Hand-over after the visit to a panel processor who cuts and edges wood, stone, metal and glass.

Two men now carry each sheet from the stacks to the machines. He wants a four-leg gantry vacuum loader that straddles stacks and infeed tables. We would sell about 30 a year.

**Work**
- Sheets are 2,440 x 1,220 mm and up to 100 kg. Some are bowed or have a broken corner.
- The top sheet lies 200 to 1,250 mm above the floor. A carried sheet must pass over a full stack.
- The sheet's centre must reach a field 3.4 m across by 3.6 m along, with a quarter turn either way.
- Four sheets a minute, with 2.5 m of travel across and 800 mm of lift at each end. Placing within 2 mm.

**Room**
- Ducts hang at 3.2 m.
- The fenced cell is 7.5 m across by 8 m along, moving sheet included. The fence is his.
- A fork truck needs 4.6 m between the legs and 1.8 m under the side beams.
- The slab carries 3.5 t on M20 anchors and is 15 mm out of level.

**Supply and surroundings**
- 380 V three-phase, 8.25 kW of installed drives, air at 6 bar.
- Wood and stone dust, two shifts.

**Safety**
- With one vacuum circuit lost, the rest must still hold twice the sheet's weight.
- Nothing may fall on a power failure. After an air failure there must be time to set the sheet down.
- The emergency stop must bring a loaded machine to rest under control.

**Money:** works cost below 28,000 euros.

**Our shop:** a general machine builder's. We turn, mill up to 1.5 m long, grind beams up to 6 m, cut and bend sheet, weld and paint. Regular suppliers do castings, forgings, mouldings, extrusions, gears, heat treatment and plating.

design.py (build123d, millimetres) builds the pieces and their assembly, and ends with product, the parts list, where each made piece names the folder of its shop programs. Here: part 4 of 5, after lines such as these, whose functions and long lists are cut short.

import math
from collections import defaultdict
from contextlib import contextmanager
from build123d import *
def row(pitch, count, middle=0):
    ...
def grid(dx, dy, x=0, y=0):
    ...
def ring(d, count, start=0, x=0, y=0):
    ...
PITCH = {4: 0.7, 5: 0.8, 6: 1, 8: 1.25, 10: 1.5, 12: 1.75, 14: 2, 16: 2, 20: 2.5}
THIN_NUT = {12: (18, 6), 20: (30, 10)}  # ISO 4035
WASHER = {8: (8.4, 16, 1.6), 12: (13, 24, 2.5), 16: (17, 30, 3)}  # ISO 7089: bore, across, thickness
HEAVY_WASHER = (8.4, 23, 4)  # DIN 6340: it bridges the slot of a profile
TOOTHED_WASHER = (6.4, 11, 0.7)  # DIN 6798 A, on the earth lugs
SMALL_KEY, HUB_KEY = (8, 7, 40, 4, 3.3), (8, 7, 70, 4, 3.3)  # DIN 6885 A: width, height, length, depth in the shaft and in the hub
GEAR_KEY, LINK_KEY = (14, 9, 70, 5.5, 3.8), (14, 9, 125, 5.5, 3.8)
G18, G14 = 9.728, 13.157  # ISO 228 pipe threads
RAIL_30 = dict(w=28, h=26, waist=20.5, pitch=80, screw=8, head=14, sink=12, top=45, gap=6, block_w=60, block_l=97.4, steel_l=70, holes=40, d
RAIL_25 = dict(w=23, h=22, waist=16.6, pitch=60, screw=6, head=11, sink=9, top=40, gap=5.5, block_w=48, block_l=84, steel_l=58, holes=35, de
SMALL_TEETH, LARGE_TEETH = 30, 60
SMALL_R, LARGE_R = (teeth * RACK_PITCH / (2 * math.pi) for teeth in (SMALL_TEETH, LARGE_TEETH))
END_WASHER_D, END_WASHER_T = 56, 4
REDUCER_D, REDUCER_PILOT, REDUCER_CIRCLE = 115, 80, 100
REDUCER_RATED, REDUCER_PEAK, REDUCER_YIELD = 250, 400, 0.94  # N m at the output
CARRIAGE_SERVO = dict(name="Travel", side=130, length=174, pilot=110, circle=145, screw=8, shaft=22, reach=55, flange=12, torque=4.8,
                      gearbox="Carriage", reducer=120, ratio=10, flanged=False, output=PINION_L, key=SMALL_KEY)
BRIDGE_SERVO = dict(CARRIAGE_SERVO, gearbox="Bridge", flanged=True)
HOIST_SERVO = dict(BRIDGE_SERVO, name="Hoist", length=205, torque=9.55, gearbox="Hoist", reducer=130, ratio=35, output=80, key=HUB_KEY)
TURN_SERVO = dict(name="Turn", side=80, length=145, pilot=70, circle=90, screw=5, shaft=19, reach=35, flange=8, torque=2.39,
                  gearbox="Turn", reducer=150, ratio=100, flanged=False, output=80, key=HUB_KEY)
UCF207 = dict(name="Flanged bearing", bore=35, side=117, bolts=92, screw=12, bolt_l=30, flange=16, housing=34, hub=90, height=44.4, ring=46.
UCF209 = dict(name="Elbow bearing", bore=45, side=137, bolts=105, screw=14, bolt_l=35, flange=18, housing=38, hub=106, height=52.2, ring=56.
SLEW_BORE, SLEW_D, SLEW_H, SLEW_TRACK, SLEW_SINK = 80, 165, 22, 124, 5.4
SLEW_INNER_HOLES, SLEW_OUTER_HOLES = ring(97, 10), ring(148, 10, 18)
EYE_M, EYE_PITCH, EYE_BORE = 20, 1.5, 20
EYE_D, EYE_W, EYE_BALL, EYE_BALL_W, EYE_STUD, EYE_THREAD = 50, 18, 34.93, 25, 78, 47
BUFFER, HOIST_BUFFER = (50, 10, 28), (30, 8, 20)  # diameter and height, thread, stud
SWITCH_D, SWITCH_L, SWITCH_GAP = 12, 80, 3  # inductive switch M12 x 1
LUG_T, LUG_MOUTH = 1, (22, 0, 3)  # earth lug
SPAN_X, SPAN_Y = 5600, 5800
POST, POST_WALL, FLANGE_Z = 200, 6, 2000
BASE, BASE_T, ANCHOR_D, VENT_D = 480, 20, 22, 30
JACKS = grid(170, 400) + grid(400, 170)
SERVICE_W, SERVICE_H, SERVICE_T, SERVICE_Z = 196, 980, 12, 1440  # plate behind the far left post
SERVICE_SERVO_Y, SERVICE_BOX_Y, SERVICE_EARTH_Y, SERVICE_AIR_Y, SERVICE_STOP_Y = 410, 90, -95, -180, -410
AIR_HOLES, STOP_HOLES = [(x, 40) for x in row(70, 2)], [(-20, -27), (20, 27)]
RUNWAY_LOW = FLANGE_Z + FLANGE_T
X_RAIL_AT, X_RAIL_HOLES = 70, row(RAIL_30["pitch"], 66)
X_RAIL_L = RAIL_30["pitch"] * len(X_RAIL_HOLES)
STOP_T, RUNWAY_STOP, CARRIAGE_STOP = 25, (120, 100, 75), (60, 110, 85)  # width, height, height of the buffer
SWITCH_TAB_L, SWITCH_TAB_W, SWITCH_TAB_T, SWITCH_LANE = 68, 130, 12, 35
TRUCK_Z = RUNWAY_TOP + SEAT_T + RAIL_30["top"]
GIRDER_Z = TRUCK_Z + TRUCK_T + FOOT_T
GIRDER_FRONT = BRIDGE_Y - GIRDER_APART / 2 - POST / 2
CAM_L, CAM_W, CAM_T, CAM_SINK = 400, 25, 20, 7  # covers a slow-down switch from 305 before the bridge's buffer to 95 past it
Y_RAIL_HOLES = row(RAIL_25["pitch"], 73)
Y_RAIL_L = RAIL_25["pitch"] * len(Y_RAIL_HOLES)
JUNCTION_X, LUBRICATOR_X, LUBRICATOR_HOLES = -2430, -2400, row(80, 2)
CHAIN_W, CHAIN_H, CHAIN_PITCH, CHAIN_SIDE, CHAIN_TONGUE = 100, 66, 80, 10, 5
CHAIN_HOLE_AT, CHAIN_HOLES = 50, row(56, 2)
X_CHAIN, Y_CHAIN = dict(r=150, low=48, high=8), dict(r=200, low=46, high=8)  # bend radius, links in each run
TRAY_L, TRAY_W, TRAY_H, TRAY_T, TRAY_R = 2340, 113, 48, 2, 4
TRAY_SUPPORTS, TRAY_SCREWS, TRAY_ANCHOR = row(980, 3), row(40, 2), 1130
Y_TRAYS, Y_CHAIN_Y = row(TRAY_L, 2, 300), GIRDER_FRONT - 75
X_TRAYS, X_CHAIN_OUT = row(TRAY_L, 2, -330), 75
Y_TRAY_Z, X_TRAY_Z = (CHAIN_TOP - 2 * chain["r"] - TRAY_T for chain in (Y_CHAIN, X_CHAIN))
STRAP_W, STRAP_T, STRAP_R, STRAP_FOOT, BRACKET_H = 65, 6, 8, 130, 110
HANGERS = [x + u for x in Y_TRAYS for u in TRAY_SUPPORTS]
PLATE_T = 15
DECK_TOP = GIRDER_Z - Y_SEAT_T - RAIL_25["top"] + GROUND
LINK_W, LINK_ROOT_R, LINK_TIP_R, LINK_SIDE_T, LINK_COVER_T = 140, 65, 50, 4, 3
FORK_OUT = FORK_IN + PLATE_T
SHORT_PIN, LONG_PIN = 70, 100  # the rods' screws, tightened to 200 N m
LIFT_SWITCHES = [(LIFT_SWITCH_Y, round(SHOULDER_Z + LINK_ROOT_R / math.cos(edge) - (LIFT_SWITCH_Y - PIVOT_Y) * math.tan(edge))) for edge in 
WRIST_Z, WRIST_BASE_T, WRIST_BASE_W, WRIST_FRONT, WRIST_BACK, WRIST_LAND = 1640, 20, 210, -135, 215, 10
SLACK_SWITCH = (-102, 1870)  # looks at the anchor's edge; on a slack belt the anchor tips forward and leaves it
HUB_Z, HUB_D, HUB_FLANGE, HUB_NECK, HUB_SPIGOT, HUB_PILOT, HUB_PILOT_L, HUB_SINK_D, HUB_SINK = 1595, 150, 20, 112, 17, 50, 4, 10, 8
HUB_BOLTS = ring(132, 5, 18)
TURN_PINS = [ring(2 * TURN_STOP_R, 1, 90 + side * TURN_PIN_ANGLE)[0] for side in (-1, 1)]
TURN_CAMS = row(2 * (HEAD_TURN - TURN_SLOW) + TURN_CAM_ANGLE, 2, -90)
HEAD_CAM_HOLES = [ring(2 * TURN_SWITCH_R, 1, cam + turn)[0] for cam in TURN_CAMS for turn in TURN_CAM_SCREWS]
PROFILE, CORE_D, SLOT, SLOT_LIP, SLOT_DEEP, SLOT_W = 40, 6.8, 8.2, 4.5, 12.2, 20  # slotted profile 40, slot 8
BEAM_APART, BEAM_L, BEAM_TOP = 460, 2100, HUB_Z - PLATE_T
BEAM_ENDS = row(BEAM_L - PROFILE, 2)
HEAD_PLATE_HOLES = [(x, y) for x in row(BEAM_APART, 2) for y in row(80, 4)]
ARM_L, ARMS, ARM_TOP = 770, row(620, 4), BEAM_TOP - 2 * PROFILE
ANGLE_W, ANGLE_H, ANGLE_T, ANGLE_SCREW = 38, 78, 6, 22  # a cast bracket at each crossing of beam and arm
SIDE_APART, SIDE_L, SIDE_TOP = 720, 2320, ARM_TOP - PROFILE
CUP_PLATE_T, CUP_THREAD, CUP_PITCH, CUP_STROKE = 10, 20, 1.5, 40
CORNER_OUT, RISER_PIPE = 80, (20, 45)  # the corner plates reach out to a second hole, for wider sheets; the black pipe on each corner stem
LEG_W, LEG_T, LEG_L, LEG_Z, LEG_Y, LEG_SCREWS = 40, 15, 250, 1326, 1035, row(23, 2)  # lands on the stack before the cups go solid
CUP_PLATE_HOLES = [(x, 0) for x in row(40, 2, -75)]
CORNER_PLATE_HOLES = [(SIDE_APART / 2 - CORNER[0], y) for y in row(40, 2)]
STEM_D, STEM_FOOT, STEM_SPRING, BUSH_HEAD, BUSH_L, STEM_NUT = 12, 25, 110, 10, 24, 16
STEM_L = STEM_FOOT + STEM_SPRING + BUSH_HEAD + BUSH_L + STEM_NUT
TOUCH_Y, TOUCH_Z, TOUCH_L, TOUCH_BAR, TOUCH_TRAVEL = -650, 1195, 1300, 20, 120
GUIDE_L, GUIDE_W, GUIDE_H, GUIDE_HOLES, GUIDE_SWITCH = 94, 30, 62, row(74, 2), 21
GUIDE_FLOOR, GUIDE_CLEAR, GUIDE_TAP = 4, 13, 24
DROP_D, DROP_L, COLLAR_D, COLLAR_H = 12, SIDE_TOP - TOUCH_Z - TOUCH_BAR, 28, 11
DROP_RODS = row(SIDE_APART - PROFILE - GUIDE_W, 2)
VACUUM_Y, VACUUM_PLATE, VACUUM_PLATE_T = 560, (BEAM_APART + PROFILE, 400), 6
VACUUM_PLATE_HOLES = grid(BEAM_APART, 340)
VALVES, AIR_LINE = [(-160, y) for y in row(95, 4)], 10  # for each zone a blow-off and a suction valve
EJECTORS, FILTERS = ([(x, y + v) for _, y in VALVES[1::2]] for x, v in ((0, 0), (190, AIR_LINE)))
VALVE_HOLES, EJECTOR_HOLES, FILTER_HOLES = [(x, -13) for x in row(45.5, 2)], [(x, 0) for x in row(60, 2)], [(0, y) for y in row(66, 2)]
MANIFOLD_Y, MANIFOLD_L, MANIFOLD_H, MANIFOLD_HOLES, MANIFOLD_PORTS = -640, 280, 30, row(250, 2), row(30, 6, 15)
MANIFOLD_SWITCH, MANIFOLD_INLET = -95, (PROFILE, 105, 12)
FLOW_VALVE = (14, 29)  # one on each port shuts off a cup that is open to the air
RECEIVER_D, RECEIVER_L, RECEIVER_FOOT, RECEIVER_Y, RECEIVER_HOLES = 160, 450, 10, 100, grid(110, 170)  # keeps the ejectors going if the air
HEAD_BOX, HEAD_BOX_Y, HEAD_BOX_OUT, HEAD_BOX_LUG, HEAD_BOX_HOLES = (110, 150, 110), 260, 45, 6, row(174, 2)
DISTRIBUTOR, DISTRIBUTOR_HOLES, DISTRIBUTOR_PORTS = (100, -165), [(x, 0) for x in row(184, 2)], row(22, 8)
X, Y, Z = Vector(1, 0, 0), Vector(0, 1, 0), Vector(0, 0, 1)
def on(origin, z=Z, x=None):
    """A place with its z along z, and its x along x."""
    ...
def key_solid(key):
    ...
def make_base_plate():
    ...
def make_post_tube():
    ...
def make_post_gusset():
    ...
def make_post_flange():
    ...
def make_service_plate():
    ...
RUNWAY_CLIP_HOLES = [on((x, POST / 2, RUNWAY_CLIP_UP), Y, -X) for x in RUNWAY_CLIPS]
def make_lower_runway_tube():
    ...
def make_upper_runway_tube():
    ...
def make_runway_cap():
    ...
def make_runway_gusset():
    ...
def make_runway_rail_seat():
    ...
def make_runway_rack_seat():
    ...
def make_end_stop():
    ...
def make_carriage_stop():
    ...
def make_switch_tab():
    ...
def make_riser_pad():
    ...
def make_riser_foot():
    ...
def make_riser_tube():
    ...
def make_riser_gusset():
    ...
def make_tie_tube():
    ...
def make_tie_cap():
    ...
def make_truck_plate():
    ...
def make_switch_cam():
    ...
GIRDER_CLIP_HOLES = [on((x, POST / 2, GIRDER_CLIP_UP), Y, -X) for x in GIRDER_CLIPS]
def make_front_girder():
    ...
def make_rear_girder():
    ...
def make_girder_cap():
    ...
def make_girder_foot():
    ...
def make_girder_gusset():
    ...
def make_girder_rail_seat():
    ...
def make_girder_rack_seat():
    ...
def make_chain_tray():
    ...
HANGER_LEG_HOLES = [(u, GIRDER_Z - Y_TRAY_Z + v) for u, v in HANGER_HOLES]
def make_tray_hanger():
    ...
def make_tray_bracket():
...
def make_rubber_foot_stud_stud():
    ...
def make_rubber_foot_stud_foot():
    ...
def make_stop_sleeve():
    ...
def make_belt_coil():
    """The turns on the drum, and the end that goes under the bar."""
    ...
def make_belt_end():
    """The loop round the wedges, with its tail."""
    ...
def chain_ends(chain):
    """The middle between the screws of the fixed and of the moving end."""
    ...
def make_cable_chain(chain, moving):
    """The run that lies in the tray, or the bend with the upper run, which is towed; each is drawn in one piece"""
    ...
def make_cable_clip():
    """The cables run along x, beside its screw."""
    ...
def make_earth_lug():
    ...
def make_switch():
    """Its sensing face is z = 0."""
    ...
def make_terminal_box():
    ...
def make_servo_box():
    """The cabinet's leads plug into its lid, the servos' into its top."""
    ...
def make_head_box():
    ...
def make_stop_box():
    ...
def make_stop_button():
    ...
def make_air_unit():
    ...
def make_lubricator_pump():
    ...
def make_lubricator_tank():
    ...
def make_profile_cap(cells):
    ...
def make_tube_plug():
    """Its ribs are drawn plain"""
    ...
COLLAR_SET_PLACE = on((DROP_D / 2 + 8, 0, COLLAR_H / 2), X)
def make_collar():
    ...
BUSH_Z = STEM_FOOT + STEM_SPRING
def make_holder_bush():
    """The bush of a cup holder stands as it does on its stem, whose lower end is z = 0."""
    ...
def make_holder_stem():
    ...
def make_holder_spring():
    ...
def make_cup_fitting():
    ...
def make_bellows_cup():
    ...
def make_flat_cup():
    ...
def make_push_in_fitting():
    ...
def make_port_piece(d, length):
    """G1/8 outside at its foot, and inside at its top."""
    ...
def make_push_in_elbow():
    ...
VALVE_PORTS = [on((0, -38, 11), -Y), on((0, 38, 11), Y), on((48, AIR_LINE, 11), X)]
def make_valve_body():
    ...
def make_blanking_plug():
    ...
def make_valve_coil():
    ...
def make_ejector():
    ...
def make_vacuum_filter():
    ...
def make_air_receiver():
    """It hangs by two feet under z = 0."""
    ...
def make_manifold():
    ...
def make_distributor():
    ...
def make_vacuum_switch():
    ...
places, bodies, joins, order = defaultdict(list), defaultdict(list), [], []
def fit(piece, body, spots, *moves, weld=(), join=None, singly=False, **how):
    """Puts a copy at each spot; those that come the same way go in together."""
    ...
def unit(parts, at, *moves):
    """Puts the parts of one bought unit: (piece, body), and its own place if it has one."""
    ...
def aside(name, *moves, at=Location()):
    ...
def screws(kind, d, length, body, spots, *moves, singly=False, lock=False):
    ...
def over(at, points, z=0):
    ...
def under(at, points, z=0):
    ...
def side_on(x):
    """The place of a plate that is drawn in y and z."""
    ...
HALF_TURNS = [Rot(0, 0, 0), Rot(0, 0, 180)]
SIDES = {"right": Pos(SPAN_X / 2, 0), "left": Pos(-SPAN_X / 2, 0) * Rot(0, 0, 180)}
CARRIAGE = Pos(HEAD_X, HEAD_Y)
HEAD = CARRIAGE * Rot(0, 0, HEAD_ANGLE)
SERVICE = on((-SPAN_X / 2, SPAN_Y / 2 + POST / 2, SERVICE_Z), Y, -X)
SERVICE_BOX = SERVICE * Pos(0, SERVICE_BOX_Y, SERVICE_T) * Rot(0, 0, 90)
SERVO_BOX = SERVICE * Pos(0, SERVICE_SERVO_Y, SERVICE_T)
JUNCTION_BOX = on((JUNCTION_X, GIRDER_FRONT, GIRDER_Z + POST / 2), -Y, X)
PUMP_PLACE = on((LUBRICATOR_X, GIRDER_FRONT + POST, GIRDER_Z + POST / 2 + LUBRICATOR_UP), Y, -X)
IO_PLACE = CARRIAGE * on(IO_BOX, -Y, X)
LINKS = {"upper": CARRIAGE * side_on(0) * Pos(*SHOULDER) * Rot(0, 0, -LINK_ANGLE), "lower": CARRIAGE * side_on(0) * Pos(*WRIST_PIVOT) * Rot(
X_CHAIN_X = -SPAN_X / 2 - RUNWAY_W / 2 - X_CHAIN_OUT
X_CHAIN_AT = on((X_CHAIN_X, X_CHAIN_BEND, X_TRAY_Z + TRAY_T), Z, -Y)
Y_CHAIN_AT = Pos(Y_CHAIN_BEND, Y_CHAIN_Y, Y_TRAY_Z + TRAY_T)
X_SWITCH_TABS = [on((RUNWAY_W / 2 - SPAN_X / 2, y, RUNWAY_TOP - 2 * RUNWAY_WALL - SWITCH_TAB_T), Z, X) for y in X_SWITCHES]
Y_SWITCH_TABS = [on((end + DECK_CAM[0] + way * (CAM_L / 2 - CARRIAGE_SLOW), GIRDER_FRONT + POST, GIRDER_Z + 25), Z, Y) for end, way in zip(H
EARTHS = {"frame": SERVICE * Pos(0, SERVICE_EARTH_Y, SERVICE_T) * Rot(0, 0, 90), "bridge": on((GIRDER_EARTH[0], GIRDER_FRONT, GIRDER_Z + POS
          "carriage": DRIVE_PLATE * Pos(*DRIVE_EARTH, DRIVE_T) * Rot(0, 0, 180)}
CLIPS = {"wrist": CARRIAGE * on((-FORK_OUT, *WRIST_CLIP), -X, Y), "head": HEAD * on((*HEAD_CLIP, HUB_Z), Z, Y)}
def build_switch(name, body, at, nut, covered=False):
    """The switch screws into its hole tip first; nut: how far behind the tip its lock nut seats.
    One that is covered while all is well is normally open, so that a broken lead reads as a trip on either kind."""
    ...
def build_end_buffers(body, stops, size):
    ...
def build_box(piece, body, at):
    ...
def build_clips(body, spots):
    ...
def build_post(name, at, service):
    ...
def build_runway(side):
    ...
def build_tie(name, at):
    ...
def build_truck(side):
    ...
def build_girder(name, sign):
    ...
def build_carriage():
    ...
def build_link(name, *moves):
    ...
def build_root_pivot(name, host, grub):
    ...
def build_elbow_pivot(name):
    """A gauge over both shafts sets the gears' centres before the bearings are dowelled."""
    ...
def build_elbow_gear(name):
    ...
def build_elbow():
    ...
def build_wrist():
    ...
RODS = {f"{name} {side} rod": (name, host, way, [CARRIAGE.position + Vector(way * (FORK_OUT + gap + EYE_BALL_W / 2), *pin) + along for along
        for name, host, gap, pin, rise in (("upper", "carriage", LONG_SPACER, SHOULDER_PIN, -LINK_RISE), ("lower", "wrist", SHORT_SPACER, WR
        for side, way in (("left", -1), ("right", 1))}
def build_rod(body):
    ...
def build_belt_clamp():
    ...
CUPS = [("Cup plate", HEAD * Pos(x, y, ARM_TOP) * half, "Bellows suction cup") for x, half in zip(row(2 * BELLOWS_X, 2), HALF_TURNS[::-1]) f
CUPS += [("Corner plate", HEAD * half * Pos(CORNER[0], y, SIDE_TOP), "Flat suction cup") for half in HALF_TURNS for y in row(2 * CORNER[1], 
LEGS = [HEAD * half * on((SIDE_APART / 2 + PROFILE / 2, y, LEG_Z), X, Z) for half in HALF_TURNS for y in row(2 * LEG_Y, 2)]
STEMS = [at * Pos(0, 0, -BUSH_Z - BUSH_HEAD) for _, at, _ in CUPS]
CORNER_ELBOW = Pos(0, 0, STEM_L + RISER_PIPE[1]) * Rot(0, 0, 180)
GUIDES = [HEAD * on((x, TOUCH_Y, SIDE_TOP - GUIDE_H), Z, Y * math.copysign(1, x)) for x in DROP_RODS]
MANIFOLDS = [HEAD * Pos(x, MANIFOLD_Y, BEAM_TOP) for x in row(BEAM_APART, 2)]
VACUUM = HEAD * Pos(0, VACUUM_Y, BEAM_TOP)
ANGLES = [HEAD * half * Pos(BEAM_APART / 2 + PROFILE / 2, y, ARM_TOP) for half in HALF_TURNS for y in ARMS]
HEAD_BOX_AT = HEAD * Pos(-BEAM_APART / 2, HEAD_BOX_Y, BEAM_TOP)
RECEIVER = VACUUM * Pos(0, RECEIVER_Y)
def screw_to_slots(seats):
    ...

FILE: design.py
def build_head_frame():
    beams = [HEAD * on((x, 0, BEAM_TOP - PROFILE), Z, Y) for x in row(BEAM_APART, 2)]
    arms = [HEAD * Pos(0, y, ARM_TOP - PROFILE / 2) for y in ARMS]
    rails = [HEAD * on((x, 0, SIDE_TOP - PROFILE / 2), Z, Y) for x in row(SIDE_APART, 2)]
    names = fit("Main beam", "head", beams)
    fit("End beam", "head", [HEAD * Pos(0, y, BEAM_TOP - PROFILE) for y in BEAM_ENDS])
    names += fit("Cross arm", "head", arms, -Z * 100) + fit("Side rail", "head", rails, -Z * 100)
    fit("Head plate", "head", HEAD * Pos(0, 0, BEAM_TOP))
    fit("Turn stop pin", "head", over(HEAD, TURN_PINS, HUB_Z))
    screws("Cap screw", 10, 30, "head", under(HEAD, TURN_PINS, BEAM_TOP))
    fit("Turn cam", "head", [HEAD * Pos(0, 0, HUB_Z) * Rot(0, 0, turn) for turn in TURN_CAMS], Z * 40)
    screws("Cap screw", 6, 22, "head", under(HEAD, HEAD_CAM_HOLES, BEAM_TOP), lock=True)
    build_clips("head", [CLIPS["head"]])
    fit("Angle bracket", "head", ANGLES)
    fit("Vacuum manifold", "head", MANIFOLDS)
    for at, guide in zip(GUIDES, fit("Rod guide", "head", GUIDES, Y * 60)):
        fit("Linear ball bush", "head", at * Pos(0, 0, GUIDE_FLOOR), Z * GUIDE_H, join=(guide, "glue"))
    along_y = Rot(0, 0, 90)
    fastened = [(at * spot, ANGLE_T) for spot in ANGLE_SEATS for at in ANGLES]  # each screw's seat, with x along its slot, and what it clamps
    fastened += [(p * along_y, PLATE_T) for p in over(HEAD, HEAD_PLATE_HOLES, BEAM_TOP + PLATE_T)]
    last = [(HEAD_BOX_AT * Pos(0, y, HEAD_BOX_LUG) * along_y, HEAD_BOX_LUG) for y in HEAD_BOX_HOLES]  # the box and the vacuum plate go on after the other screws
    last += [(p * along_y, VACUUM_PLATE_T) for p in over(VACUUM, VACUUM_PLATE_HOLES, VACUUM_PLATE_T)]
    fastened += [(at * Pos(0, y, MANIFOLD_H) * along_y, MANIFOLD_H) for at in MANIFOLDS for y in MANIFOLD_HOLES]
    crossings = [arm * on((x, 0, -PROFILE / 2), -Z, Y) for arm in arms for x in row(BEAM_APART, 2)]
    crossings += [HEAD * on((x, y, SIDE_TOP - PROFILE), -Z, X) for x in row(SIDE_APART, 2) for y in ARMS]
    fastened += [(HEAD * on((HEAD.inverse() * at * p).position, X * -math.copysign(1, x), Y), GUIDE_W) for at, x in zip(GUIDES, DROP_RODS) for p in GUIDE_SCREWS]
    for plate, at, _ in CUPS:
        fit(plate, "head", at, Z * 30)
        pattern, slot = (CUP_PLATE_HOLES, Location()) if plate == "Cup plate" else (CORNER_PLATE_HOLES, along_y)
        fastened += [(p * slot, CUP_PLATE_T) for p in over(at, pattern, CUP_PLATE_T)]
    fit("Stop leg", "head", LEGS, Z * 60)
    fastened += [(p * along_y, LEG_T) for leg in LEGS for p in over(leg, LEG_HOLES, LEG_T)]
    fit("Slot nut M8", "head", [p * Pos(0, 0, -clamped - SLOT_LIP) for p, clamped in fastened + last + [(p, PROFILE) for p in crossings]], X * (SIDE_L + 20))
    fit("Heavy washer M8", "head", crossings, Z * 30)
    screws("Cap screw", 8, 55, "head", [p * Pos(0, 0, HEAVY_WASHER[2]) for p in crossings], lock=True)
    screw_to_slots(fastened)
    fit("Vacuum plate", "head", VACUUM)
    fit("Head box", "head", HEAD_BOX_AT)
    screw_to_slots(last)
    for leg in LEGS:
        unit([("Rubber foot stud", "head"), ("Rubber foot", "head")], leg * LEG_SOLE * Rot(180, 0, 0), -Z * 30)
    ends = [HEAD * half * on((BEAM_APART / 2 + PROFILE / 2, y, z), X) for half in HALF_TURNS for y in BEAM_ENDS for z in row(PROFILE, 2, BEAM_TOP - PROFILE)]
    fit("Washer M8", "head", ends, Z * 30)
    screws("Cap screw", 8, 60, "head", [p * Pos(0, 0, WASHER[8][2]) for p in ends])
    for name, at, length in zip(names, beams + arms + rails, [BEAM_L] * len(beams) + [ARM_L] * len(arms) + [SIDE_L] * len(rails)):
        fit("Profile cap 40x80" if length == BEAM_L else "Profile cap 40x40", "head", [at * half * on((length / 2, 0, 0), X, Y) for half in HALF_TURNS], Z * 12, join=(name, "press"))


def build_cups():
    for k, (stem, (_, _, rubber)) in enumerate(zip(STEMS, CUPS), 1):
        unit([("Cup holder bush", "head"), ("Cup holder stem", f"cup {k}"), ("Cup holder spring", "head", stem * Pos(0, 0, STEM_FOOT))], stem, -Z * 100)
        fit("Thin nut M20x1.5", "head", stem * Pos(0, 0, BUSH_Z + BUSH_HEAD + CUP_PLATE_T), Z * 40)
        unit([(f"{rubber} fitting", f"cup {k}"), (rubber, f"cup {k}")], stem, -Z * 50)
        if rubber == "Flat suction cup":
            fit("Riser pipe", f"cup {k}", stem * Pos(0, 0, STEM_L), Z * 30)
            fit("Push-in elbow", f"cup {k}", stem * CORNER_ELBOW, Z * 30)
        else:
            fit("Push-in fitting", f"cup {k}", stem * Pos(0, 0, STEM_L), Z * 30)


def build_vacuum_parts():
    top = VACUUM * Pos(0, 0, VACUUM_PLATE_T)
    fit("Air receiver", "head", RECEIVER, -Z * 250)
    screws("Cap screw", 6, 16, "head", over(RECEIVER, RECEIVER_HOLES, VACUUM_PLATE_T))
    for kind, valve in zip(("Blow-off", "Solenoid") * 2, over(top, VALVES)):
        last = unit([(f"{kind} valve body", "head"), (f"{kind} valve coil", "head")], valve)[0]
        screws("Cap screw", 4, 30, "head", over(valve, VALVE_HOLES, 22))
    fit("Blanking plug", "head", valve * VALVE_PORTS[1], Z * 40, join=(last, "press"))
    for ejector, strainer in zip(over(top, EJECTORS), over(top, FILTERS)):
        fit("Vacuum ejector", "head", ejector)
        screws("Cap screw", 4, 45, "head", over(ejector, EJECTOR_HOLES, 36))
        fit("Vacuum filter", "head", strainer)
        screws("Cap screw", 4, 10, "head", over(strainer, FILTER_HOLES, 4))
    fit("Sensor distributor", "head", top * Pos(*DISTRIBUTOR))
    screws("Cap screw", 4, 10, "head", over(top * Pos(*DISTRIBUTOR), DISTRIBUTOR_HOLES, 4))
    for at, half in zip(MANIFOLDS, HALF_TURNS):
        fit("Flow valve", "head", [at * Pos(0, y, MANIFOLD_H) for y in MANIFOLD_PORTS], Z * 30)
        fit("Push-in elbow", "head", [at * Pos(0, y, MANIFOLD_H + FLOW_VALVE[1]) * half for y in MANIFOLD_PORTS], Z * 30)
        fit("Vacuum switch", "head", at * Pos(0, MANIFOLD_SWITCH, MANIFOLD_H), Z * 30)


def build_touch_bar():
    at, body = HEAD * Pos(0, TOUCH_Y, TOUCH_Z + TOUCH_BAR / 2), "touch bar"
    build_switch("touch", "head", GUIDES[1] * on((GUIDE_SWITCH, 0, GUIDE_H - 2), -Z, Y), GUIDE_H - 2, covered=True)
    collars = [GUIDES[0] * Pos(0, 0, -TOUCH_TRAVEL - COLLAR_H)]
    fit("Shaft collar", body, collars, Y * 60)
    with aside(body, -Z * 400):
        bar = fit("Touch bar", body, at)
        fit("Drop rod", body, [at * Pos(x, 0, TOUCH_BAR / 2) for x in DROP_RODS])
        screws("Cap screw", 6, 16, body, under(at, [(x, 0) for x in DROP_RODS], TOUCH_BAR / 2 - TOUCH_WALL))
        fit("Tube plug", body, [at * half * on((TOUCH_L / 2, 0, 0), X) for half in HALF_TURNS], Z * 30, join=(bar[0], "press"))
    screws("Set screw", 6, 8, body, [collar * COLLAR_SET_PLACE for collar in collars])
    fit("End washer", body, [guide * Pos(0, 0, GUIDE_H) for guide in GUIDES], Z * 30)  # the bar hangs on these; the right one covers the switch
    screws("Cap screw", 8, 16, body, [guide * Pos(0, 0, GUIDE_H + END_WASHER_T) for guide in GUIDES])


def build_chain(name, chain, at, fixed, moving):
    unit([(f"{name} lying run", fixed), (f"{name} towed run", moving)], at, Z * 55, -Y * 300)
    low, high = ([at * Pos(x, y, z + CHAIN_TONGUE) for y in CHAIN_HOLES] for x, z in chain_ends(chain))
    screws("Cap screw", 6, 16, fixed, low)
    fit("Nut M6", fixed, [p * on((0, 0, -CHAIN_TONGUE - TRAY_T), -Z) for p in low], Z * 30)
    screws("Cap screw", 6, 16, moving, high)


def build_tray(body, at):
    fit("Chain tray", body, at, Z * 60)
    screws("Button screw", 6, 10, body, [at * Pos(x, y, TRAY_T) for x in TRAY_SUPPORTS for y in TRAY_SCREWS])


def build_services():
    hangers = [on((x, GIRDER_FRONT, Y_TRAY_Z), Z, -Y) for x in HANGERS]
    fit("Tray hanger", "bridge", hangers, X * 200)
    screws("Cap screw", 6, 12, "bridge", [at * on((STRAP_T, u, v), X) for at in hangers for u, v in HANGER_LEG_HOLES])
    for x in Y_TRAYS:
        build_tray("bridge", Pos(x, Y_CHAIN_Y, Y_TRAY_Z))
    for y in X_TRAYS:
        build_tray("frame", on((X_CHAIN_X, y, X_TRAY_Z), Z, Y))
    build_chain("Runway cable chain", X_CHAIN, X_CHAIN_AT, "frame", "bridge")
    build_chain("Bridge cable chain", Y_CHAIN, Y_CHAIN_AT, "bridge", "carriage")
    build_box("Connector box", "frame", SERVICE_BOX)
    build_box("Servo connector box", "frame", SERVO_BOX)
    build_box("Junction box", "bridge", JUNCTION_BOX)
    for body, at in EARTHS.items():
        fit("Earth lug", body, at, Z * 20)
        fit("Toothed washer M6", body, at * Pos(0, 0, LUG_T), Z * 20)
        screws("Cap screw", 6, 12, body, at * Pos(0, 0, LUG_T + TOOTHED_WASHER[2]))
    build_clips("frame", [SIDES["left"] * on((0, 0, RUNWAY_LOW + POST / 2), Z, Y) * hole for hole in RUNWAY_CLIP_HOLES])
    build_clips("bridge", [Pos(0, GIRDER_FRONT + POST / 2, GIRDER_Z + POST / 2) * hole for hole in GIRDER_CLIP_HOLES])
    air, stop = (SERVICE * Pos(0, y, SERVICE_T) for y in (SERVICE_AIR_Y, SERVICE_STOP_Y))
    fit("Air filter regulator", "frame", air)
    screws("Cap screw", 6, 12, "frame", over(air, AIR_HOLES, 4))
    unit([("Emergency stop box", "frame"), ("Emergency stop button", "frame")], stop)
    fit("Cap screw M4x10", "frame", over(stop, STOP_HOLES, 4), Z * 70)
    unit([("Lubricator pump", "bridge"), ("Lubricator tank", "bridge")], PUMP_PLACE)
    screws("Cap screw", 6, 12, "bridge", [PUMP_PLACE * Pos(x, 0, 4) for x in LUBRICATOR_HOLES])
    for k, tab in enumerate(X_SWITCH_TABS):
        tip = TRUCK_Z - CAM_T - SWITCH_GAP - tab.position.Z
        build_switch(f"runway {k}", "frame", tab * on((SWITCH_LANE, 0, tip), -Z, X), tip - SWITCH_TAB_T - THIN_NUT[12][1])
    for k, tab in enumerate(Y_SWITCH_TABS):
        tip = DECK_TOP + CAM_T + SWITCH_GAP - tab.position.Z
        build_switch(f"girder {k}", "bridge", tab * Pos(SWITCH_LANE, 0, tip), SWITCH_TAB_T - tip)
    for k, spot in enumerate(LIFT_SWITCHES):
        tip = LINK_W / 2 + SWITCH_GAP
        build_switch(f"lift {k}", "carriage", CARRIAGE * side_on(tip) * Pos(*spot), FORK_OUT - tip, covered=k == 1)


def build_machine():
    for x, side in zip(row(SPAN_X, 2), ("left", "right")):
        for y, end in zip(row(SPAN_Y, 2), ("near", "far")):
            build_post(f"{end} {side} post", Pos(x, y), (end, side) == ("far", "left"))
    stops = [stop for side in SIDES for stop in build_runway(side)]
    for y, end in zip(row(SPAN_Y, 2), ("near", "far")):
        build_tie(f"{end} tie", Pos(0, y))
    build_end_buffers("frame", stops, RUNWAY_STOP)
    for side in SIDES:
        build_truck(side)
    build_girder("front", -1)
    build_girder("rear", 1)
    build_carriage()
    build_link("upper", -Z * 400)
    build_root_pivot("upper", "carriage", -Z)
    build_elbow()
    build_elbow_pivot("upper")
    build_link("lower", -Z * 400)
    build_elbow_pivot("lower")
    for name in LINKS:
        build_elbow_gear(name)
    build_wrist()
    build_root_pivot("lower", "wrist", Y)
    for rod in reversed(RODS):
        build_rod(rod)
    build_belt_clamp()
    build_box("Connector box", "carriage", IO_PLACE)
    with aside("head", -Z * 400):
        build_head_frame()
        build_cups()
        build_vacuum_parts()
        build_touch_bar()
    screws("Cap screw", 10, 30, "head", under(HEAD, HUB_BOLTS, BEAM_TOP))
    build_services()


def placed(piece, shape):
    return [at * shape for at in places[piece]]


if __name__ == "__main__":
    build_machine()
    assembly = Compound(children=[
        *placed("Base plate", make_base_plate()),  # Base plate
        *placed("Post tube", make_post_tube()),  # Post tube
        *placed("Post flange", make_post_flange()),  # Post flange
        *placed("Post gusset", make_post_gusset()),  # Post gusset
        *placed("Nut M16", make_nut(16)),  # Nut M16
        *placed("Service plate", make_service_plate()),  # Service plate
        *placed("Lower runway tube", make_lower_runway_tube()),  # Lower runway tube
        *placed("Upper runway tube", make_upper_runway_tube()),  # Upper runway tube
        *placed("Runway cap", make_runway_cap()),  # Runway cap
        *placed("Runway gusset", make_runway_gusset()),  # Runway gusset
        *placed("Riser pad", make_riser_pad()),  # Riser pad
        *placed("End stop", make_end_stop()),  # End stop
        *placed("Runway rail seat", make_runway_rail_seat()),  # Runway rail seat
        *placed("Runway rack seat", make_runway_rack_seat()),  # Runway rack seat
        *placed("Washer M16", make_washer(*WASHER[16])),  # Washer M16
        *placed("Runway rail", make_rail(RAIL_30, X_RAIL_HOLES)),  # Runway rail
        *placed("Rack", make_rack()),  # Rack
        *placed("Runway block", make_block(RAIL_30)),  # Runway block
        *placed("Switch tab", make_switch_tab()),  # Switch tab
        *placed("Tray bracket", make_tray_bracket()),  # Tray bracket
        *placed("Tie tube", make_tie_tube()),  # Tie tube
        *placed("Tie cap", make_tie_cap()),  # Tie cap
        *placed("Riser tube", make_riser_tube()),  # Riser tube
        *placed("Riser foot", make_riser_foot()),  # Riser foot
        *placed("Riser gusset", make_riser_gusset()),  # Riser gusset
        *placed("Washer M12", make_washer(*WASHER[12])),  # Washer M12
        *placed("Buffer stud", make_buffer_stud(BUFFER)),  # Buffer stud
        *placed("Buffer rubber", make_buffer_rubber(BUFFER)),  # Buffer rubber
        *placed("Truck plate", make_truck_plate()),  # Truck plate
        *placed("Bridge reducer case", make_reducer_case(BRIDGE_SERVO)),  # Bridge reducer case
        *placed("Bridge reducer output", make_reducer_output(BRIDGE_SERVO)),  # Bridge reducer output
        *placed("Bridge reducer input", make_reducer_input(BRIDGE_SERVO)),  # Bridge reducer input
        *placed("Carriage reducer case", make_reducer_case(CARRIAGE_SERVO)),  # Carriage reducer case
        *placed("Carriage reducer output", make_reducer_output(CARRIAGE_SERVO)),  # Carriage reducer output
        *placed("Carriage reducer input", make_reducer_input(CARRIAGE_SERVO)),  # Carriage reducer input
        *placed("Key 8x7x40", key_solid(SMALL_KEY)),  # Key 8x7x40
        *placed("Bridge pinion", make_pinion(SMALL_TEETH, SMALL_R)),  # Bridge pinion
        *placed("End washer", make_end_washer()),  # End washer
        *placed("Travel servo stator", make_servo_stator(BRIDGE_SERVO)),  # Travel servo stator
        *placed("Travel servo rotor", servo_core(BRIDGE_SERVO)),  # Travel servo rotor
        *placed("Oiler axle", make_oiler_axle()),  # Oiler axle
        *placed("Oiler hub", make_oiler_hub()),  # Oiler hub
        *placed("Oiler felt pinion", make_oiler_felt()),  # Oiler felt pinion
        *placed("Switch cam", make_switch_cam()),  # Switch cam
        *placed("Front girder", make_front_girder()),  # Front girder
        *placed("Girder cap", make_girder_cap()),  # Girder cap
        *placed("Girder foot", make_girder_foot()),  # Girder foot
        *placed("Girder gusset", make_girder_gusset()),  # Girder gusset
        *placed("Carriage stop", make_carriage_stop()),  # Carriage stop
        *placed("Dowel 8x30", make_dowel()),  # Dowel 8x30
        *placed("Girder rail seat", make_girder_rail_seat()),  # Girder rail seat
        *placed("Girder rack seat", make_girder_rack_seat()),  # Girder rack seat
        *placed("Bridge tow plate", make_bridge_tow_plate()),  # Bridge tow plate
        *placed("Girder rail", make_rail(RAIL_25, Y_RAIL_HOLES)),  # Girder rail
        *placed("Girder block", make_block(RAIL_25)),  # Girder block
        *placed("Rear girder", make_rear_girder()),  # Rear girder
        *placed("Carriage deck", make_carriage_deck()),  # Carriage deck
        *placed("Drive plate", make_drive_plate()),  # Drive plate
        *placed("Left cheek", make_left_cheek()),  # Left cheek
        *placed("Right cheek", make_right_cheek()),  # Right cheek
        *placed("Deck rib", make_deck_rib()),  # Deck rib
        *placed("Box plate", make_box_plate()),  # Box plate
        *placed("Front cover", make_front_cover()),  # Front cover
        *placed("Carriage pinion", make_pinion(LARGE_TEETH, LARGE_R)),  # Carriage pinion
        *placed("Hoist drum", make_hoist_drum()),  # Hoist drum
        *placed("Belt bar", make_belt_bar()),  # Belt bar
        *placed("Lift belt coil", make_belt_coil()),  # Lift belt coil
        *placed("Hoist reducer case", make_reducer_case(HOIST_SERVO)),  # Hoist reducer case
        *placed("Hoist reducer output", make_reducer_output(HOIST_SERVO)),  # Hoist reducer output
        *placed("Hoist reducer input", make_reducer_input(HOIST_SERVO)),  # Hoist reducer input
        *placed("Key 8x7x70", key_solid(HUB_KEY)),  # Key 8x7x70
        *placed("Hoist servo stator", make_servo_stator(HOIST_SERVO)),  # Hoist servo stator
        *placed("Hoist servo rotor", servo_core(HOIST_SERVO)),  # Hoist servo rotor
        *placed("Drum axle", make_drum_axle()),  # Drum axle
        *placed("Flanged bearing housing", make_bearing_housing(UCF207)),  # Flanged bearing housing
        *placed("Flanged bearing inner ring", make_bearing_ring(UCF207)),  # Flanged bearing inner ring
        *placed("Belt keeper", make_belt_keeper()),  # Belt keeper
        *placed("Lift buffer stud", make_buffer_stud(HOIST_BUFFER)),  # Lift buffer stud
        *placed("Lift buffer rubber", make_buffer_rubber(HOIST_BUFFER)),  # Lift buffer rubber
        *placed("Junction box", make_terminal_box()),  # Junction box
        *placed("Tow foot", make_tow_foot()),  # Tow foot
        *placed("Tow post", make_tow_post()),  # Tow post
        *placed("Carriage tow plate", make_carriage_tow_plate()),  # Carriage tow plate
        *placed("Link side", make_link_side()),  # Link side
        *placed("Link cover", make_link_cover()),  # Link cover
        *placed("Root bulkhead", make_root_bulkhead()),  # Root bulkhead
        *placed("Elbow bulkhead", make_elbow_bulkhead()),  # Elbow bulkhead
        *placed("Link boss", make_link_boss()),  # Link boss
        *placed("Elbow boss", make_elbow_boss()),  # Elbow boss
        *placed("Cable bow", make_cable_bow()),  # Cable bow
        *placed("Pivot shaft", make_pivot_shaft()),  # Pivot shaft
        *placed("Elbow plate", make_elbow_plate()),  # Elbow plate
        *placed("Elbow web", make_elbow_web()),  # Elbow web
        *placed("Elbow shaft", make_elbow_shaft()),  # Elbow shaft
        *placed("Key 14x9x125", key_solid(LINK_KEY)),  # Key 14x9x125
        *placed("Key 14x9x70", key_solid(GEAR_KEY)),  # Key 14x9x70
        *placed("Elbow bearing housing", make_bearing_housing(UCF209)),  # Elbow bearing housing
        *placed("Elbow bearing inner ring", make_bearing_ring(UCF209)),  # Elbow bearing inner ring
        *placed("Elbow gear", make_elbow_gear()),  # Elbow gear
        *placed("Wrist base", make_wrist_base()),  # Wrist base
        *placed("Wrist side", make_wrist_side()),  # Wrist side
        *placed("Turn reducer case", make_reducer_case(TURN_SERVO)),  # Turn reducer case
        *placed("Turn reducer output", make_reducer_output(TURN_SERVO)),  # Turn reducer output
        *placed("Turn reducer input", make_reducer_input(TURN_SERVO)),  # Turn reducer input
        *placed("Turn servo stator", make_servo_stator(TURN_SERVO)),  # Turn servo stator
        *placed("Turn servo rotor", servo_core(TURN_SERVO)),  # Turn servo rotor
        *placed("Crossed roller outer ring", make_slew_outer_ring()),  # Crossed roller outer ring
        *placed("Crossed roller inner ring", make_slew_inner_ring()),  # Crossed roller inner ring
        *placed("Turn stop pin", make_turn_stop_pin()),  # Turn stop pin
        *placed("Stop sleeve", make_stop_sleeve()),  # Stop sleeve
        *placed("Cable clip", make_cable_clip()),  # Cable clip
        *placed("Head hub", make_head_hub()),  # Head hub
        *placed("Levelling rod", make_levelling_rod()),  # Levelling rod
        *placed("Nut M20", make_nut(EYE_BORE)),  # Nut M20
        *placed("Rod end eye", make_rod_end_eye()),  # Rod end eye
        *placed("Rod end ball", make_rod_end_ball()),  # Rod end ball
        *placed("Thin nut M20x1.5, left-hand", make_nut(EYE_M, THIN_NUT)),  # Thin nut M20x1.5, left-hand
        *placed("Rod end eye, left-hand", make_rod_end_eye()),  # Rod end eye, left-hand
        *placed("Rod end ball, left-hand", make_rod_end_ball()),  # Rod end ball, left-hand
        *placed("Short spacer", make_short_spacer()),  # Short spacer
        *placed("Long spacer", make_long_spacer()),  # Long spacer
        *placed("Belt anchor", make_belt_anchor()),  # Belt anchor
        *placed("Shoulder screw, thread lock", make_shoulder_screw()),  # Shoulder screw, thread lock
        *placed("Lift belt end", make_belt_end()),  # Lift belt end
        *placed("Belt wedge", make_belt_wedge()),  # Belt wedge
        *placed("Belt clamp", make_belt_clamp()),  # Belt clamp
        *placed("Connector box", make_terminal_box()),  # Connector box
        *placed("Servo connector box", make_servo_box()),  # Servo connector box
        *placed("Main beam", make_main_beam()),  # Main beam
        *placed("End beam", make_end_beam()),  # End beam
        *placed("Cross arm", make_cross_arm()),  # Cross arm
        *placed("Side rail", make_side_rail()),  # Side rail
        *placed("Head plate", make_head_plate()),  # Head plate
        *placed("Turn cam", make_turn_cam()),  # Turn cam
        *placed("Angle bracket", make_angle_bracket()),  # Angle bracket
        *placed("Head box", make_head_box()),  # Head box
        *placed("Vacuum plate", make_vacuum_plate()),  # Vacuum plate
        *placed("Vacuum manifold", make_manifold()),  # Vacuum manifold
        *placed("Rod guide", make_rod_guide()),  # Rod guide
        *placed("Linear ball bush", make_ball_bush()),  # Linear ball bush
        *placed("Cup plate", make_cup_plate()),  # Cup plate
        *placed("Corner plate", make_corner_plate()),  # Corner plate
        *placed("Stop leg", make_stop_leg()),  # Stop leg
        *placed("Rubber foot stud", make_rubber_foot_stud_stud()),  # Rubber foot stud
        *placed("Rubber foot", make_rubber_foot_stud_foot()),  # Rubber foot
        *placed("Heavy washer M8", make_washer(*HEAVY_WASHER)),  # Heavy washer M8
        *placed("Slot nut M8", make_slot_nut()),  # Slot nut M8
        *placed("Washer M8", make_washer(*WASHER[8])),  # Washer M8
        *placed("Profile cap 40x80", make_profile_cap(2)),  # Profile cap 40x80
        *placed("Profile cap 40x40", make_profile_cap(1)),  # Profile cap 40x40
        *placed("Cup holder bush", make_holder_bush()),  # Cup holder bush
        *placed("Cup holder stem", make_holder_stem()),  # Cup holder stem

        *placed("Cup holder spring", make_holder_spring()),  # Cup holder spring
        *placed("Thin nut M20x1.5", make_nut(20, THIN_NUT)),  # Thin nut M20x1.5
        *placed("Bellows suction cup fitting", make_cup_fitting()),  # Bellows suction cup fitting
        *placed("Bellows suction cup", make_bellows_cup()),  # Bellows suction cup
        *placed("Push-in fitting", make_push_in_fitting()),  # Push-in fitting
        *placed("Flat suction cup fitting", make_cup_fitting()),  # Flat suction cup fitting
        *placed("Flat suction cup", make_flat_cup()),  # Flat suction cup
        *placed("Push-in elbow", make_push_in_elbow()),  # Push-in elbow
        *placed("Riser pipe", make_port_piece(*RISER_PIPE)),  # Riser pipe
        *placed("Flow valve", make_port_piece(*FLOW_VALVE)),  # Flow valve
        *placed("Air receiver", make_air_receiver()),  # Air receiver
        *placed("Blow-off valve body", make_valve_body()),  # Blow-off valve body
        *placed("Blow-off valve coil", make_valve_coil()),  # Blow-off valve coil
        *placed("Solenoid valve body", make_valve_body()),  # Solenoid valve body
        *placed("Solenoid valve coil", make_valve_coil()),  # Solenoid valve coil
        *placed("Blanking plug", make_blanking_plug()),  # Blanking plug
        *placed("Vacuum ejector", make_ejector()),  # Vacuum ejector
        *placed("Vacuum filter", make_vacuum_filter()),  # Vacuum filter
        *placed("Sensor distributor", make_distributor()),  # Sensor distributor
        *placed("Vacuum switch", make_vacuum_switch()),  # Vacuum switch
        *placed("Thin nut M12x1", make_nut(12, THIN_NUT)),  # Thin nut M12x1
        *placed("Proximity switch", make_switch()),  # Proximity switch
        *placed("Proximity switch NO", make_switch()),  # Proximity switch NO
        *placed("Shaft collar", make_collar()),  # Shaft collar
        *placed("Touch bar", make_touch_bar()),  # Touch bar
        *placed("Drop rod", make_drop_rod()),  # Drop rod
        *placed("Tube plug", make_tube_plug()),  # Tube plug
        *placed("Tray hanger", make_tray_hanger()),  # Tray hanger
        *placed("Chain tray", make_chain_tray()),  # Chain tray
        *placed("Runway cable chain lying run", make_cable_chain(X_CHAIN, moving=False)),  # Runway cable chain lying run
        *placed("Runway cable chain towed run", make_cable_chain(X_CHAIN, moving=True)),  # Runway cable chain towed run
        *placed("Nut M6", make_nut(6)),  # Nut M6
        *placed("Bridge cable chain lying run", make_cable_chain(Y_CHAIN, moving=False)),  # Bridge cable chain lying run
        *placed("Bridge cable chain towed run", make_cable_chain(Y_CHAIN, moving=True)),  # Bridge cable chain towed run
        *placed("Earth lug", make_earth_lug()),  # Earth lug
        *placed("Toothed washer M6", make_washer(*TOOTHED_WASHER)),  # Toothed washer M6
        *placed("Air filter regulator", make_air_unit()),  # Air filter regulator
        *placed("Emergency stop box", make_stop_box()),  # Emergency stop box
        *placed("Emergency stop button", make_stop_button()),  # Emergency stop button
        *placed("Lubricator pump", make_lubricator_pump()),  # Lubricator pump
        *placed("Lubricator tank", make_lubricator_tank()),  # Lubricator tank
        *placed("Bolt M8x40, thread lock", make_hex_bolt(8, 40)),  # Bolt M8x40, thread lock
        *placed("Bolt M10x20, thread lock", make_hex_bolt(10, 20)),  # Bolt M10x20, thread lock
        *placed("Bolt M12x30", make_hex_bolt(12, 30)),  # Bolt M12x30
        *placed("Bolt M14x35", make_hex_bolt(14, 35)),  # Bolt M14x35
        *placed("Bolt M16x40", make_hex_bolt(16, 40)),  # Bolt M16x40
        *placed("Bolt M16x55", make_hex_bolt(16, 55)),  # Bolt M16x55
        *placed("Bolt M16x70", make_hex_bolt(16, 70)),  # Bolt M16x70
        *placed("Button screw M6x10, thread lock", make_button_screw(6, 10)),  # Button screw M6x10, thread lock
        *placed("Cap screw M4x10", make_cap_screw(4, 10)),  # Cap screw M4x10
        *placed("Cap screw M4x30", make_cap_screw(4, 30)),  # Cap screw M4x30
        *placed("Cap screw M4x45", make_cap_screw(4, 45)),  # Cap screw M4x45
        *placed("Cap screw M5x20", make_cap_screw(5, 20)),  # Cap screw M5x20
        *placed("Cap screw M5x25", make_cap_screw(5, 25)),  # Cap screw M5x25
        *placed("Cap screw M5x35", make_cap_screw(5, 35)),  # Cap screw M5x35
        *placed("Cap screw M6x12, thread lock", make_cap_screw(6, 12)),  # Cap screw M6x12, thread lock
        *placed("Cap screw M6x16, thread lock", make_cap_screw(6, 16)),  # Cap screw M6x16, thread lock
        *placed("Cap screw M6x20", make_cap_screw(6, 20)),  # Cap screw M6x20
        *placed("Cap screw M6x20, thread lock", make_cap_screw(6, 20)),  # Cap screw M6x20, thread lock
        *placed("Cap screw M6x22, thread lock", make_cap_screw(6, 22)),  # Cap screw M6x22, thread lock
        *placed("Cap screw M6x25", make_cap_screw(6, 25)),  # Cap screw M6x25
        *placed("Cap screw M6x30", make_cap_screw(6, 30)),  # Cap screw M6x30
        *placed("Cap screw M8x16, thread lock", make_cap_screw(8, 16)),  # Cap screw M8x16, thread lock
        *placed("Cap screw M8x20", make_cap_screw(8, 20)),  # Cap screw M8x20
        *placed("Cap screw M8x20, thread lock", make_cap_screw(8, 20)),  # Cap screw M8x20, thread lock
        *placed("Cap screw M8x25", make_cap_screw(8, 25)),  # Cap screw M8x25
        *placed("Cap screw M8x30, thread lock", make_cap_screw(8, 30)),  # Cap screw M8x30, thread lock
        *placed("Cap screw M8x40, thread lock", make_cap_screw(8, 40)),  # Cap screw M8x40, thread lock
        *placed("Cap screw M8x55, thread lock", make_cap_screw(8, 55)),  # Cap screw M8x55, thread lock
        *placed("Cap screw M8x60", make_cap_screw(8, 60)),  # Cap screw M8x60
        *placed("Cap screw M10x20, thread lock", make_cap_screw(10, 20)),  # Cap screw M10x20, thread lock
        *placed("Cap screw M10x30", make_cap_screw(10, 30)),  # Cap screw M10x30
        *placed("Cap screw M10x35", make_cap_screw(10, 35)),  # Cap screw M10x35
        *placed("Cap screw M20x70, thread lock", make_cap_screw(EYE_BORE, SHORT_PIN)),  # Cap screw M20x70, thread lock
        *placed("Cap screw M20x100, thread lock", make_cap_screw(EYE_BORE, LONG_PIN)),  # Cap screw M20x100, thread lock
        *placed("Set screw M6x8, thread lock", make_set_screw(6, 8)),  # Set screw M6x8, thread lock
        *placed("Set screw M8x6, thread lock", make_set_screw(8, 6)),  # Set screw M8x6, thread lock
        *placed("Set screw M10x12, thread lock", make_set_screw(10, 12)),  # Set screw M10x12, thread lock
        *placed("Set screw M10x16, thread lock", make_set_screw(10, 16)),  # Set screw M10x16, thread lock
    ])

    FRAME, BRIGHT = ("mild steel S235", "#c9cacc paint"), ("mild steel S235", "zinc steel")
    SHAFT, BLACK = ("steel C45", "bright steel"), ("steel C45", "blackened steel")
    ALLOY, GEAR = ("alloy steel 42CrMo4", "bright steel"), ("alloy steel 42CrMo4", "blackened steel")
    PLATE, EXTRUDED = ("aluminium 6061-T6", "aluminium"), ("aluminium 6063-T6", "aluminium")
    SCREW_STANDARDS = {"Cap screw": "ISO4762", "Bolt": "ISO4017", "Button screw": "ISO7380", "Set screw": "ISO4026"}

    def made(folder, kind, *threads):
        return {"folder": folder, "material": kind[0], "finish": kind[1], **({"threads": threads[0]} if threads else {})}

    def bought(name, material, finish, grams, *threads):
        return {"bought": name, "material": material, "finish": finish, "grams": round(grams, 1), **({"threads": [t for some in threads for t in some]} if threads else {})}

    def thread(d, spots, length, pitch=None, male=False):
        """Threads that run from each spot along its -z."""
        return [{"male": male, "d": d, "pitch": pitch or PITCH[d], "from": [round(u, 3) for u in at.position], "to": [round(u, 3) for u in (at * Pos(0, 0, -length)).position]} for at in spots]

    HERE = Location()
    X_GUIDE, Y_GUIDE = f"profile rail and carriage block 30, standard, {X_RAIL_L} long, 38.7 kN", f"profile rail and carriage block 25, standard, {Y_RAIL_L} long, 26.5 kN"
    RACK_SET = "helical rack and pinion set, module 2, 19.53 degrees, hardened, with felt oiling pinions"
    REDUCERS = {servo["gearbox"]: f"planetary reducer, frame 115{', flanged' * servo['flanged']}, {servo['ratio']} to 1, {REDUCER_RATED} N m, shaft 25 x {servo['output']}, with lip seals and clamp hub"
                for servo in (BRIDGE_SERVO, CARRIAGE_SERVO, HOIST_SERVO, TURN_SERVO)}
    SERVOS = {"Travel": "AC servo motor, 130 flange, 380 V, 1.5 kW, 4.8 N m, 3000 rpm, 23-bit absolute encoder, spring brake 8 N m",
              "Hoist": "AC servo motor, 130 flange, 380 V, 3 kW, 9.55 N m, 5000 rpm at most and rated at 3000, 23-bit absolute encoder, spring brake 16 N m",
              "Turn": "AC servo motor, 80 flange, 380 V, 750 W, 2.39 N m, 3000 rpm, 23-bit absolute encoder, spring brake 3.2 N m"}
    UCF, ELBOW_UCF = "square flange ball bearing unit, 207 insert, bore 35, 92 bolt square, 25.7 kN", "square flange ball bearing unit, 209 insert, bore 45, 105 bolt square, 31.8 kN"
    SLEW, RUBBER = "bolted crossed roller bearing 80 x 165 x 22, static 50.9 kN", "rubber foot with stud 30 x 15, M8 x 20, 40 kg"
    EYE, LEFT_EYE = (f"rod end M20 x 1.5, male, {hand}-hand, bore 20, 29 kN" for hand in ("right", "left"))
    PORTS = [thread(G18, [HERE], 6, 0.907, True) + thread(G18, [Pos(0, 0, length)], 8, 0.907) for _, length in (RISER_PIPE, FLOW_VALVE)]
    EYE_STUD_THREAD, SWITCH_THREAD = thread(EYE_M, [Pos(0, 0, EYE_THREAD - EYE_STUD)], EYE_THREAD, EYE_PITCH, True), thread(SWITCH_D, [Pos(0, 0, SWITCH_L - 10)], SWITCH_L - 10, 1, True)
    BELT = "flat lifting belt, polyurethane with steel cords, 50 x 3, 2.8 m, breaking load 42 kN"
    HOLDER = "sprung suction cup holder M20 x 1.5, 40 mm stroke, G1/4 to G1/8, spring of wire 2, outer 23, free length 120, 13 coils"
    BELLOWS, FLAT = "bellows suction cup 150 mm, 1.5 folds, silicone, with support ribs, 20 mm stroke, G1/4 male, 600 N", "vacuum suction cup 125 mm, flat, nitrile, G1/4 male, 415 N"
    CHAINS = {name: f"cable chain 42 x 80, pitch {CHAIN_PITCH}, R{chain['r']}, with end brackets" for name, chain in (("Runway", X_CHAIN), ("Bridge", Y_CHAIN))}
    VALVE, BLOW_OFF = (f"pneumatic solenoid valve {kind}, G1/4, 24 V DC, 3 W, with push-in fittings" for kind in ("3/2, normally open", "2/2, normally closed"))
    STOP, PUMP = "emergency stop button in a yellow box, IP65, two NC contacts, 24 V", "oil lubricator 24 V 18 W, 0.3 litre, four metered outlets"

    def case_threads(servo):
        return thread(servo["screw"], over(HERE, servo_holes(servo), servo["reducer"]), 18) + (thread(10, under(HERE, ring(REDUCER_CIRCLE, 4, 45)), 18) if not servo["flanged"] else [])

    def output_threads(servo):
        return thread(10, [on((0, 0, output_end(servo)), -Z)], 22)

    def block_threads(size):
        return thread(size["screw"], over(HERE, grid(size["holes"], size["holes"]), size["top"]), size["deep"])

    pieces = {
        "Base plate": made("base_plate", FRAME, thread(16, over(HERE, JACKS, BASE_T), BASE_T)),
        "Post tube": made("post_tube", FRAME),
        "Post flange": made("post_flange", FRAME),
        "Post gusset": made("post_gusset", FRAME),
        "Service plate": made("service_plate", FRAME),
        "Lower runway tube": made("lower_runway_tube", FRAME),
        "Upper runway tube": made("upper_runway_tube", FRAME),
        "Runway cap": made("runway_cap", FRAME),
        "Runway gusset": made("runway_gusset", FRAME),
        "Riser pad": made("riser_pad", FRAME),
        "End stop": made("end_stop", FRAME),
        "Runway rail seat": made("runway_rail_seat", FRAME),
        "Runway rack seat": made("runway_rack_seat", FRAME),
        "Switch tab": made("switch_tab", FRAME, thread(SWITCH_D, [Pos(SWITCH_LANE, 0, SWITCH_TAB_T)], SWITCH_TAB_T, 1)),
        "Tray bracket": made("tray_bracket", FRAME),
        "Tie tube": made("tie_tube", FRAME),
        "Tie cap": made("tie_cap", FRAME),
        "Riser tube": made("riser_tube", FRAME),
        "Riser foot": made("riser_foot", FRAME),
        "Riser gusset": made("riser_gusset", FRAME),
        "Truck plate": made("truck_plate", FRAME),
        "End washer": made("end_washer", BRIGHT),
        "Switch cam": made("switch_cam", BRIGHT),
        "Front girder": made("front_girder", FRAME),
        "Girder cap": made("girder_cap", FRAME),
        "Girder foot": made("girder_foot", FRAME),
        "Girder gusset": made("girder_gusset", FRAME),
        "Carriage stop": made("carriage_stop", FRAME),
        "Girder rail seat": made("girder_rail_seat", FRAME),
        "Girder rack seat": made("girder_rack_seat", FRAME),
        "Bridge tow plate": made("bridge_tow_plate", FRAME),
        "Rear girder": made("rear_girder", FRAME),
        "Carriage deck": made("carriage_deck", FRAME),
        "Drive plate": made("drive_plate", FRAME),
        "Left cheek": made("left_cheek", FRAME),
        "Right cheek": made("right_cheek", FRAME, thread(SWITCH_D, over(HERE, LIFT_SWITCHES, PLATE_T), PLATE_T, 1)),
        "Deck rib": made("deck_rib", FRAME),
        "Box plate": made("box_plate", FRAME),
        "Front cover": made("front_cover", PLATE),
        "Hoist drum": made("hoist_drum", BLACK),
        "Belt bar": made("belt_bar", BRIGHT),
        "Drum axle": made("drum_axle", SHAFT),
        "Belt keeper": made("belt_keeper", BRIGHT),
        "Tow foot": made("tow_foot", FRAME),
        "Tow post": made("tow_post", FRAME),
        "Carriage tow plate": made("carriage_tow_plate", FRAME),
        "Link side": made("link_side", FRAME),
        "Link cover": made("link_cover", FRAME),
        "Root bulkhead": made("root_bulkhead", FRAME),
        "Elbow bulkhead": made("elbow_bulkhead", FRAME),
        "Link boss": made("link_boss", FRAME),
        "Elbow boss": made("elbow_boss", FRAME),
        "Cable bow": made("cable_bow", FRAME),
        "Pivot shaft": made("pivot_shaft", SHAFT),
        "Elbow plate": made("elbow_plate", FRAME),
        "Elbow web": made("elbow_web", FRAME),
        "Elbow shaft": made("elbow_shaft", ALLOY),
        "Elbow gear": made("elbow_gear", GEAR),
        "Wrist base": made("wrist_base", FRAME, thread(SWITCH_D, over(HERE, [WRIST_SWITCH], WRIST_BASE_T), WRIST_BASE_T, 1)),
        "Wrist side": made("wrist_side", FRAME, thread(SWITCH_D, over(HERE, [SLACK_SWITCH], PLATE_T), PLATE_T, 1)),
        "Turn stop pin": made("turn_stop_pin", BRIGHT),
        "Head hub": made("head_hub", BLACK),
        "Levelling rod": made("levelling_rod", BRIGHT),
        "Short spacer": made("short_spacer", BRIGHT),
        "Long spacer": made("long_spacer", FRAME),
        "Belt anchor": made("belt_anchor", BRIGHT),
        "Belt wedge": made("belt_wedge", BRIGHT),
        "Belt clamp": made("belt_clamp", PLATE),
        "Main beam": made("main_beam", EXTRUDED),
        "End beam": made("end_beam", EXTRUDED),
        "Cross arm": made("cross_arm", EXTRUDED),
        "Side rail": made("side_rail", EXTRUDED),
        "Head plate": made("head_plate", PLATE),
        "Turn cam": made("turn_cam", BRIGHT),
        "Vacuum plate": made("vacuum_plate", PLATE),
        "Rod guide": made("rod_guide", PLATE, thread(SWITCH_D, [Pos(GUIDE_SWITCH, 0, GUIDE_TAP)], GUIDE_TAP, 1)),
        "Cup plate": made("cup_plate", PLATE),
        "Corner plate": made("corner_plate", PLATE),
        "Stop leg": made("stop_leg", PLATE),
        "Touch bar": made("touch_bar", PLATE),
        "Drop rod": made("drop_rod", ("hardened shaft steel", "ground steel")),
        "Tray hanger": made("tray_hanger", FRAME),
        "Chain tray": made("chain_tray", FRAME),
        "Nut M16": {"bought": "ISO4032 M16"},
        "Washer M16": {"bought": "ISO7089 M16"},
        "Runway rail": bought(X_GUIDE, "bearing steel", "ground steel", 4.47 * X_RAIL_L),
        "Rack": bought(RACK_SET, "steel C45", "blackened steel", 4100),
        "Runway block": bought(X_GUIDE, "bearing steel", "ground steel", 880, block_threads(RAIL_30)),
        "Washer M12": {"bought": "ISO7089 M12"},
        "Buffer stud": bought("polyurethane buffer 50 x 50, stud M10", "zinc steel", "zinc steel", 54.5, thread(10, [HERE], BUFFER[2], male=True)),
        "Buffer rubber": bought("polyurethane buffer 50 x 50, stud M10", "polyurethane rubber", "#c9c4b0 rubber", 105),
        "Bridge reducer case": bought(REDUCERS["Bridge"], "steel and aluminium", "#2e3032 paint", 5300, case_threads(BRIDGE_SERVO)),
        "Bridge reducer output": bought(REDUCERS["Bridge"], "alloy steel 42CrMo4", "bright steel", 1100, output_threads(BRIDGE_SERVO)),
        "Bridge reducer input": bought(REDUCERS["Bridge"], "alloy steel 42CrMo4", "bright steel", 700),
        "Carriage reducer case": bought(REDUCERS["Carriage"], "steel and aluminium", "#2e3032 paint", 4300, case_threads(CARRIAGE_SERVO)),
        "Carriage reducer output": bought(REDUCERS["Carriage"], "alloy steel 42CrMo4", "bright steel", 1100, output_threads(CARRIAGE_SERVO)),
        "Carriage reducer input": bought(REDUCERS["Carriage"], "alloy steel 42CrMo4", "bright steel", 700),
        "Key 8x7x40": bought("parallel key DIN6885 A 8 x 7 x 40, steel C45", "steel C45", "bright steel", 16.8),
        "Bridge pinion": bought(RACK_SET, "case-hardening steel 16MnCr5", "bright steel", 720),
        "Travel servo stator": bought(SERVOS["Travel"], "aluminium, iron and copper", "black paint", 6500),
        "Travel servo rotor": bought(SERVOS["Travel"], "steel and magnets", "bright steel", 1700),
        "Oiler axle": bought(RACK_SET, "steel", "bright steel", 125, thread(10, [Pos(0, 0, 16)], 16, male=True)),
        "Oiler hub": bought(RACK_SET, "acetal", "black plastic", 45),
        "Oiler felt pinion": bought(RACK_SET, "felt", "white felt", 16),
        "Girder rail": bought(Y_GUIDE, "bearing steel", "ground steel", 3.21 * Y_RAIL_L),
        "Girder block": bought(Y_GUIDE, "bearing steel", "ground steel", 510, block_threads(RAIL_25)),
        "Carriage pinion": bought(RACK_SET, "case-hardening steel 16MnCr5", "bright steel", 2500),
        "Lift belt coil": bought(BELT, "polyurethane rubber", "#58a04a rubber", 520),
        "Hoist reducer case": bought(REDUCERS["Hoist"], "steel and aluminium", "#2e3032 paint", 6400, case_threads(HOIST_SERVO)),
        "Hoist reducer output": bought(REDUCERS["Hoist"], "alloy steel 42CrMo4", "bright steel", 1560, output_threads(HOIST_SERVO)),
        "Hoist reducer input": bought(REDUCERS["Hoist"], "alloy steel 42CrMo4", "bright steel", 700),
        "Hoist servo stator": bought(SERVOS["Hoist"], "aluminium, iron and copper", "black paint", 9200),
        "Hoist servo rotor": bought(SERVOS["Hoist"], "steel and magnets", "bright steel", 3100),
        "Flanged bearing housing": bought(UCF, "cast iron", "#26282a paint", 1284),
        "Flanged bearing inner ring": bought(UCF, "bearing steel 100Cr6", "bright steel", 216, thread(8, [grub_place(UCF207)], 6)),
        "Elbow bearing housing": bought(ELBOW_UCF, "cast iron", "#26282a paint", 1930),
        "Elbow bearing inner ring": bought(ELBOW_UCF, "bearing steel 100Cr6", "bright steel", 370, thread(8, [grub_place(UCF209)], 6)),
        "Dowel 8x30": {"bought": "ISO2338 8x30"},
        "Lift buffer stud": bought("polyurethane buffer 30 x 30, stud M8", "zinc steel", "zinc steel", 21, thread(8, [HERE], HOIST_BUFFER[2], male=True)),
        "Lift buffer rubber": bought("polyurethane buffer 30 x 30, stud M8", "polyurethane rubber", "#c9c4b0 rubber", 22),
        "Junction box": bought("junction box 150 x 130 x 80, black, IP65, with terminals and twelve glands", "aluminium", "#23281f paint", 1300),
        "Key 8x7x70": bought("parallel key DIN6885 A 8 x 7 x 70, steel C45", "steel C45", "bright steel", 30),
        "Key 14x9x125": bought("parallel key DIN6885 A 14 x 9 x 125, steel C45", "steel C45", "bright steel", 121),
        "Key 14x9x70": bought("parallel key DIN6885 A 14 x 9 x 70, steel C45", "steel C45", "bright steel", 66),
        "Turn reducer case": bought(REDUCERS["Turn"], "steel and aluminium", "#2e3032 paint", 5200, case_threads(TURN_SERVO)),
        "Turn reducer output": bought(REDUCERS["Turn"], "alloy steel 42CrMo4", "bright steel", 2210, output_threads(TURN_SERVO)),
        "Turn reducer input": bought(REDUCERS["Turn"], "alloy steel 42CrMo4", "bright steel", 700),
        "Turn servo stator": bought(SERVOS["Turn"], "aluminium, iron and copper", "black paint", 2800),
        "Turn servo rotor": bought(SERVOS["Turn"], "steel and magnets", "bright steel", 600),
        "Crossed roller outer ring": bought(SLEW, "bearing steel", "blackened steel", 1479),
        "Crossed roller inner ring": bought(SLEW, "bearing steel", "blackened steel", 1121, thread(5, over(HERE, SLEW_INNER_HOLES, SLEW_H), SLEW_H)),
        "Stop sleeve": bought("polyurethane sleeve 19 x 30 x 30, 90 Shore A", "polyurethane rubber", "#c9c4b0 rubber", 15),
        "Cable clip": bought("cable clip 20 mm, for a screw M4", "PA6", "#b4b6b8 plastic", 3),
        "Nut M20": {"bought": "ISO4032 M20"},
        "Rod end eye": bought(EYE, "zinc steel", "blackened steel", 246, EYE_STUD_THREAD),
        "Rod end ball": bought(EYE, "bearing steel", "chrome", 94),
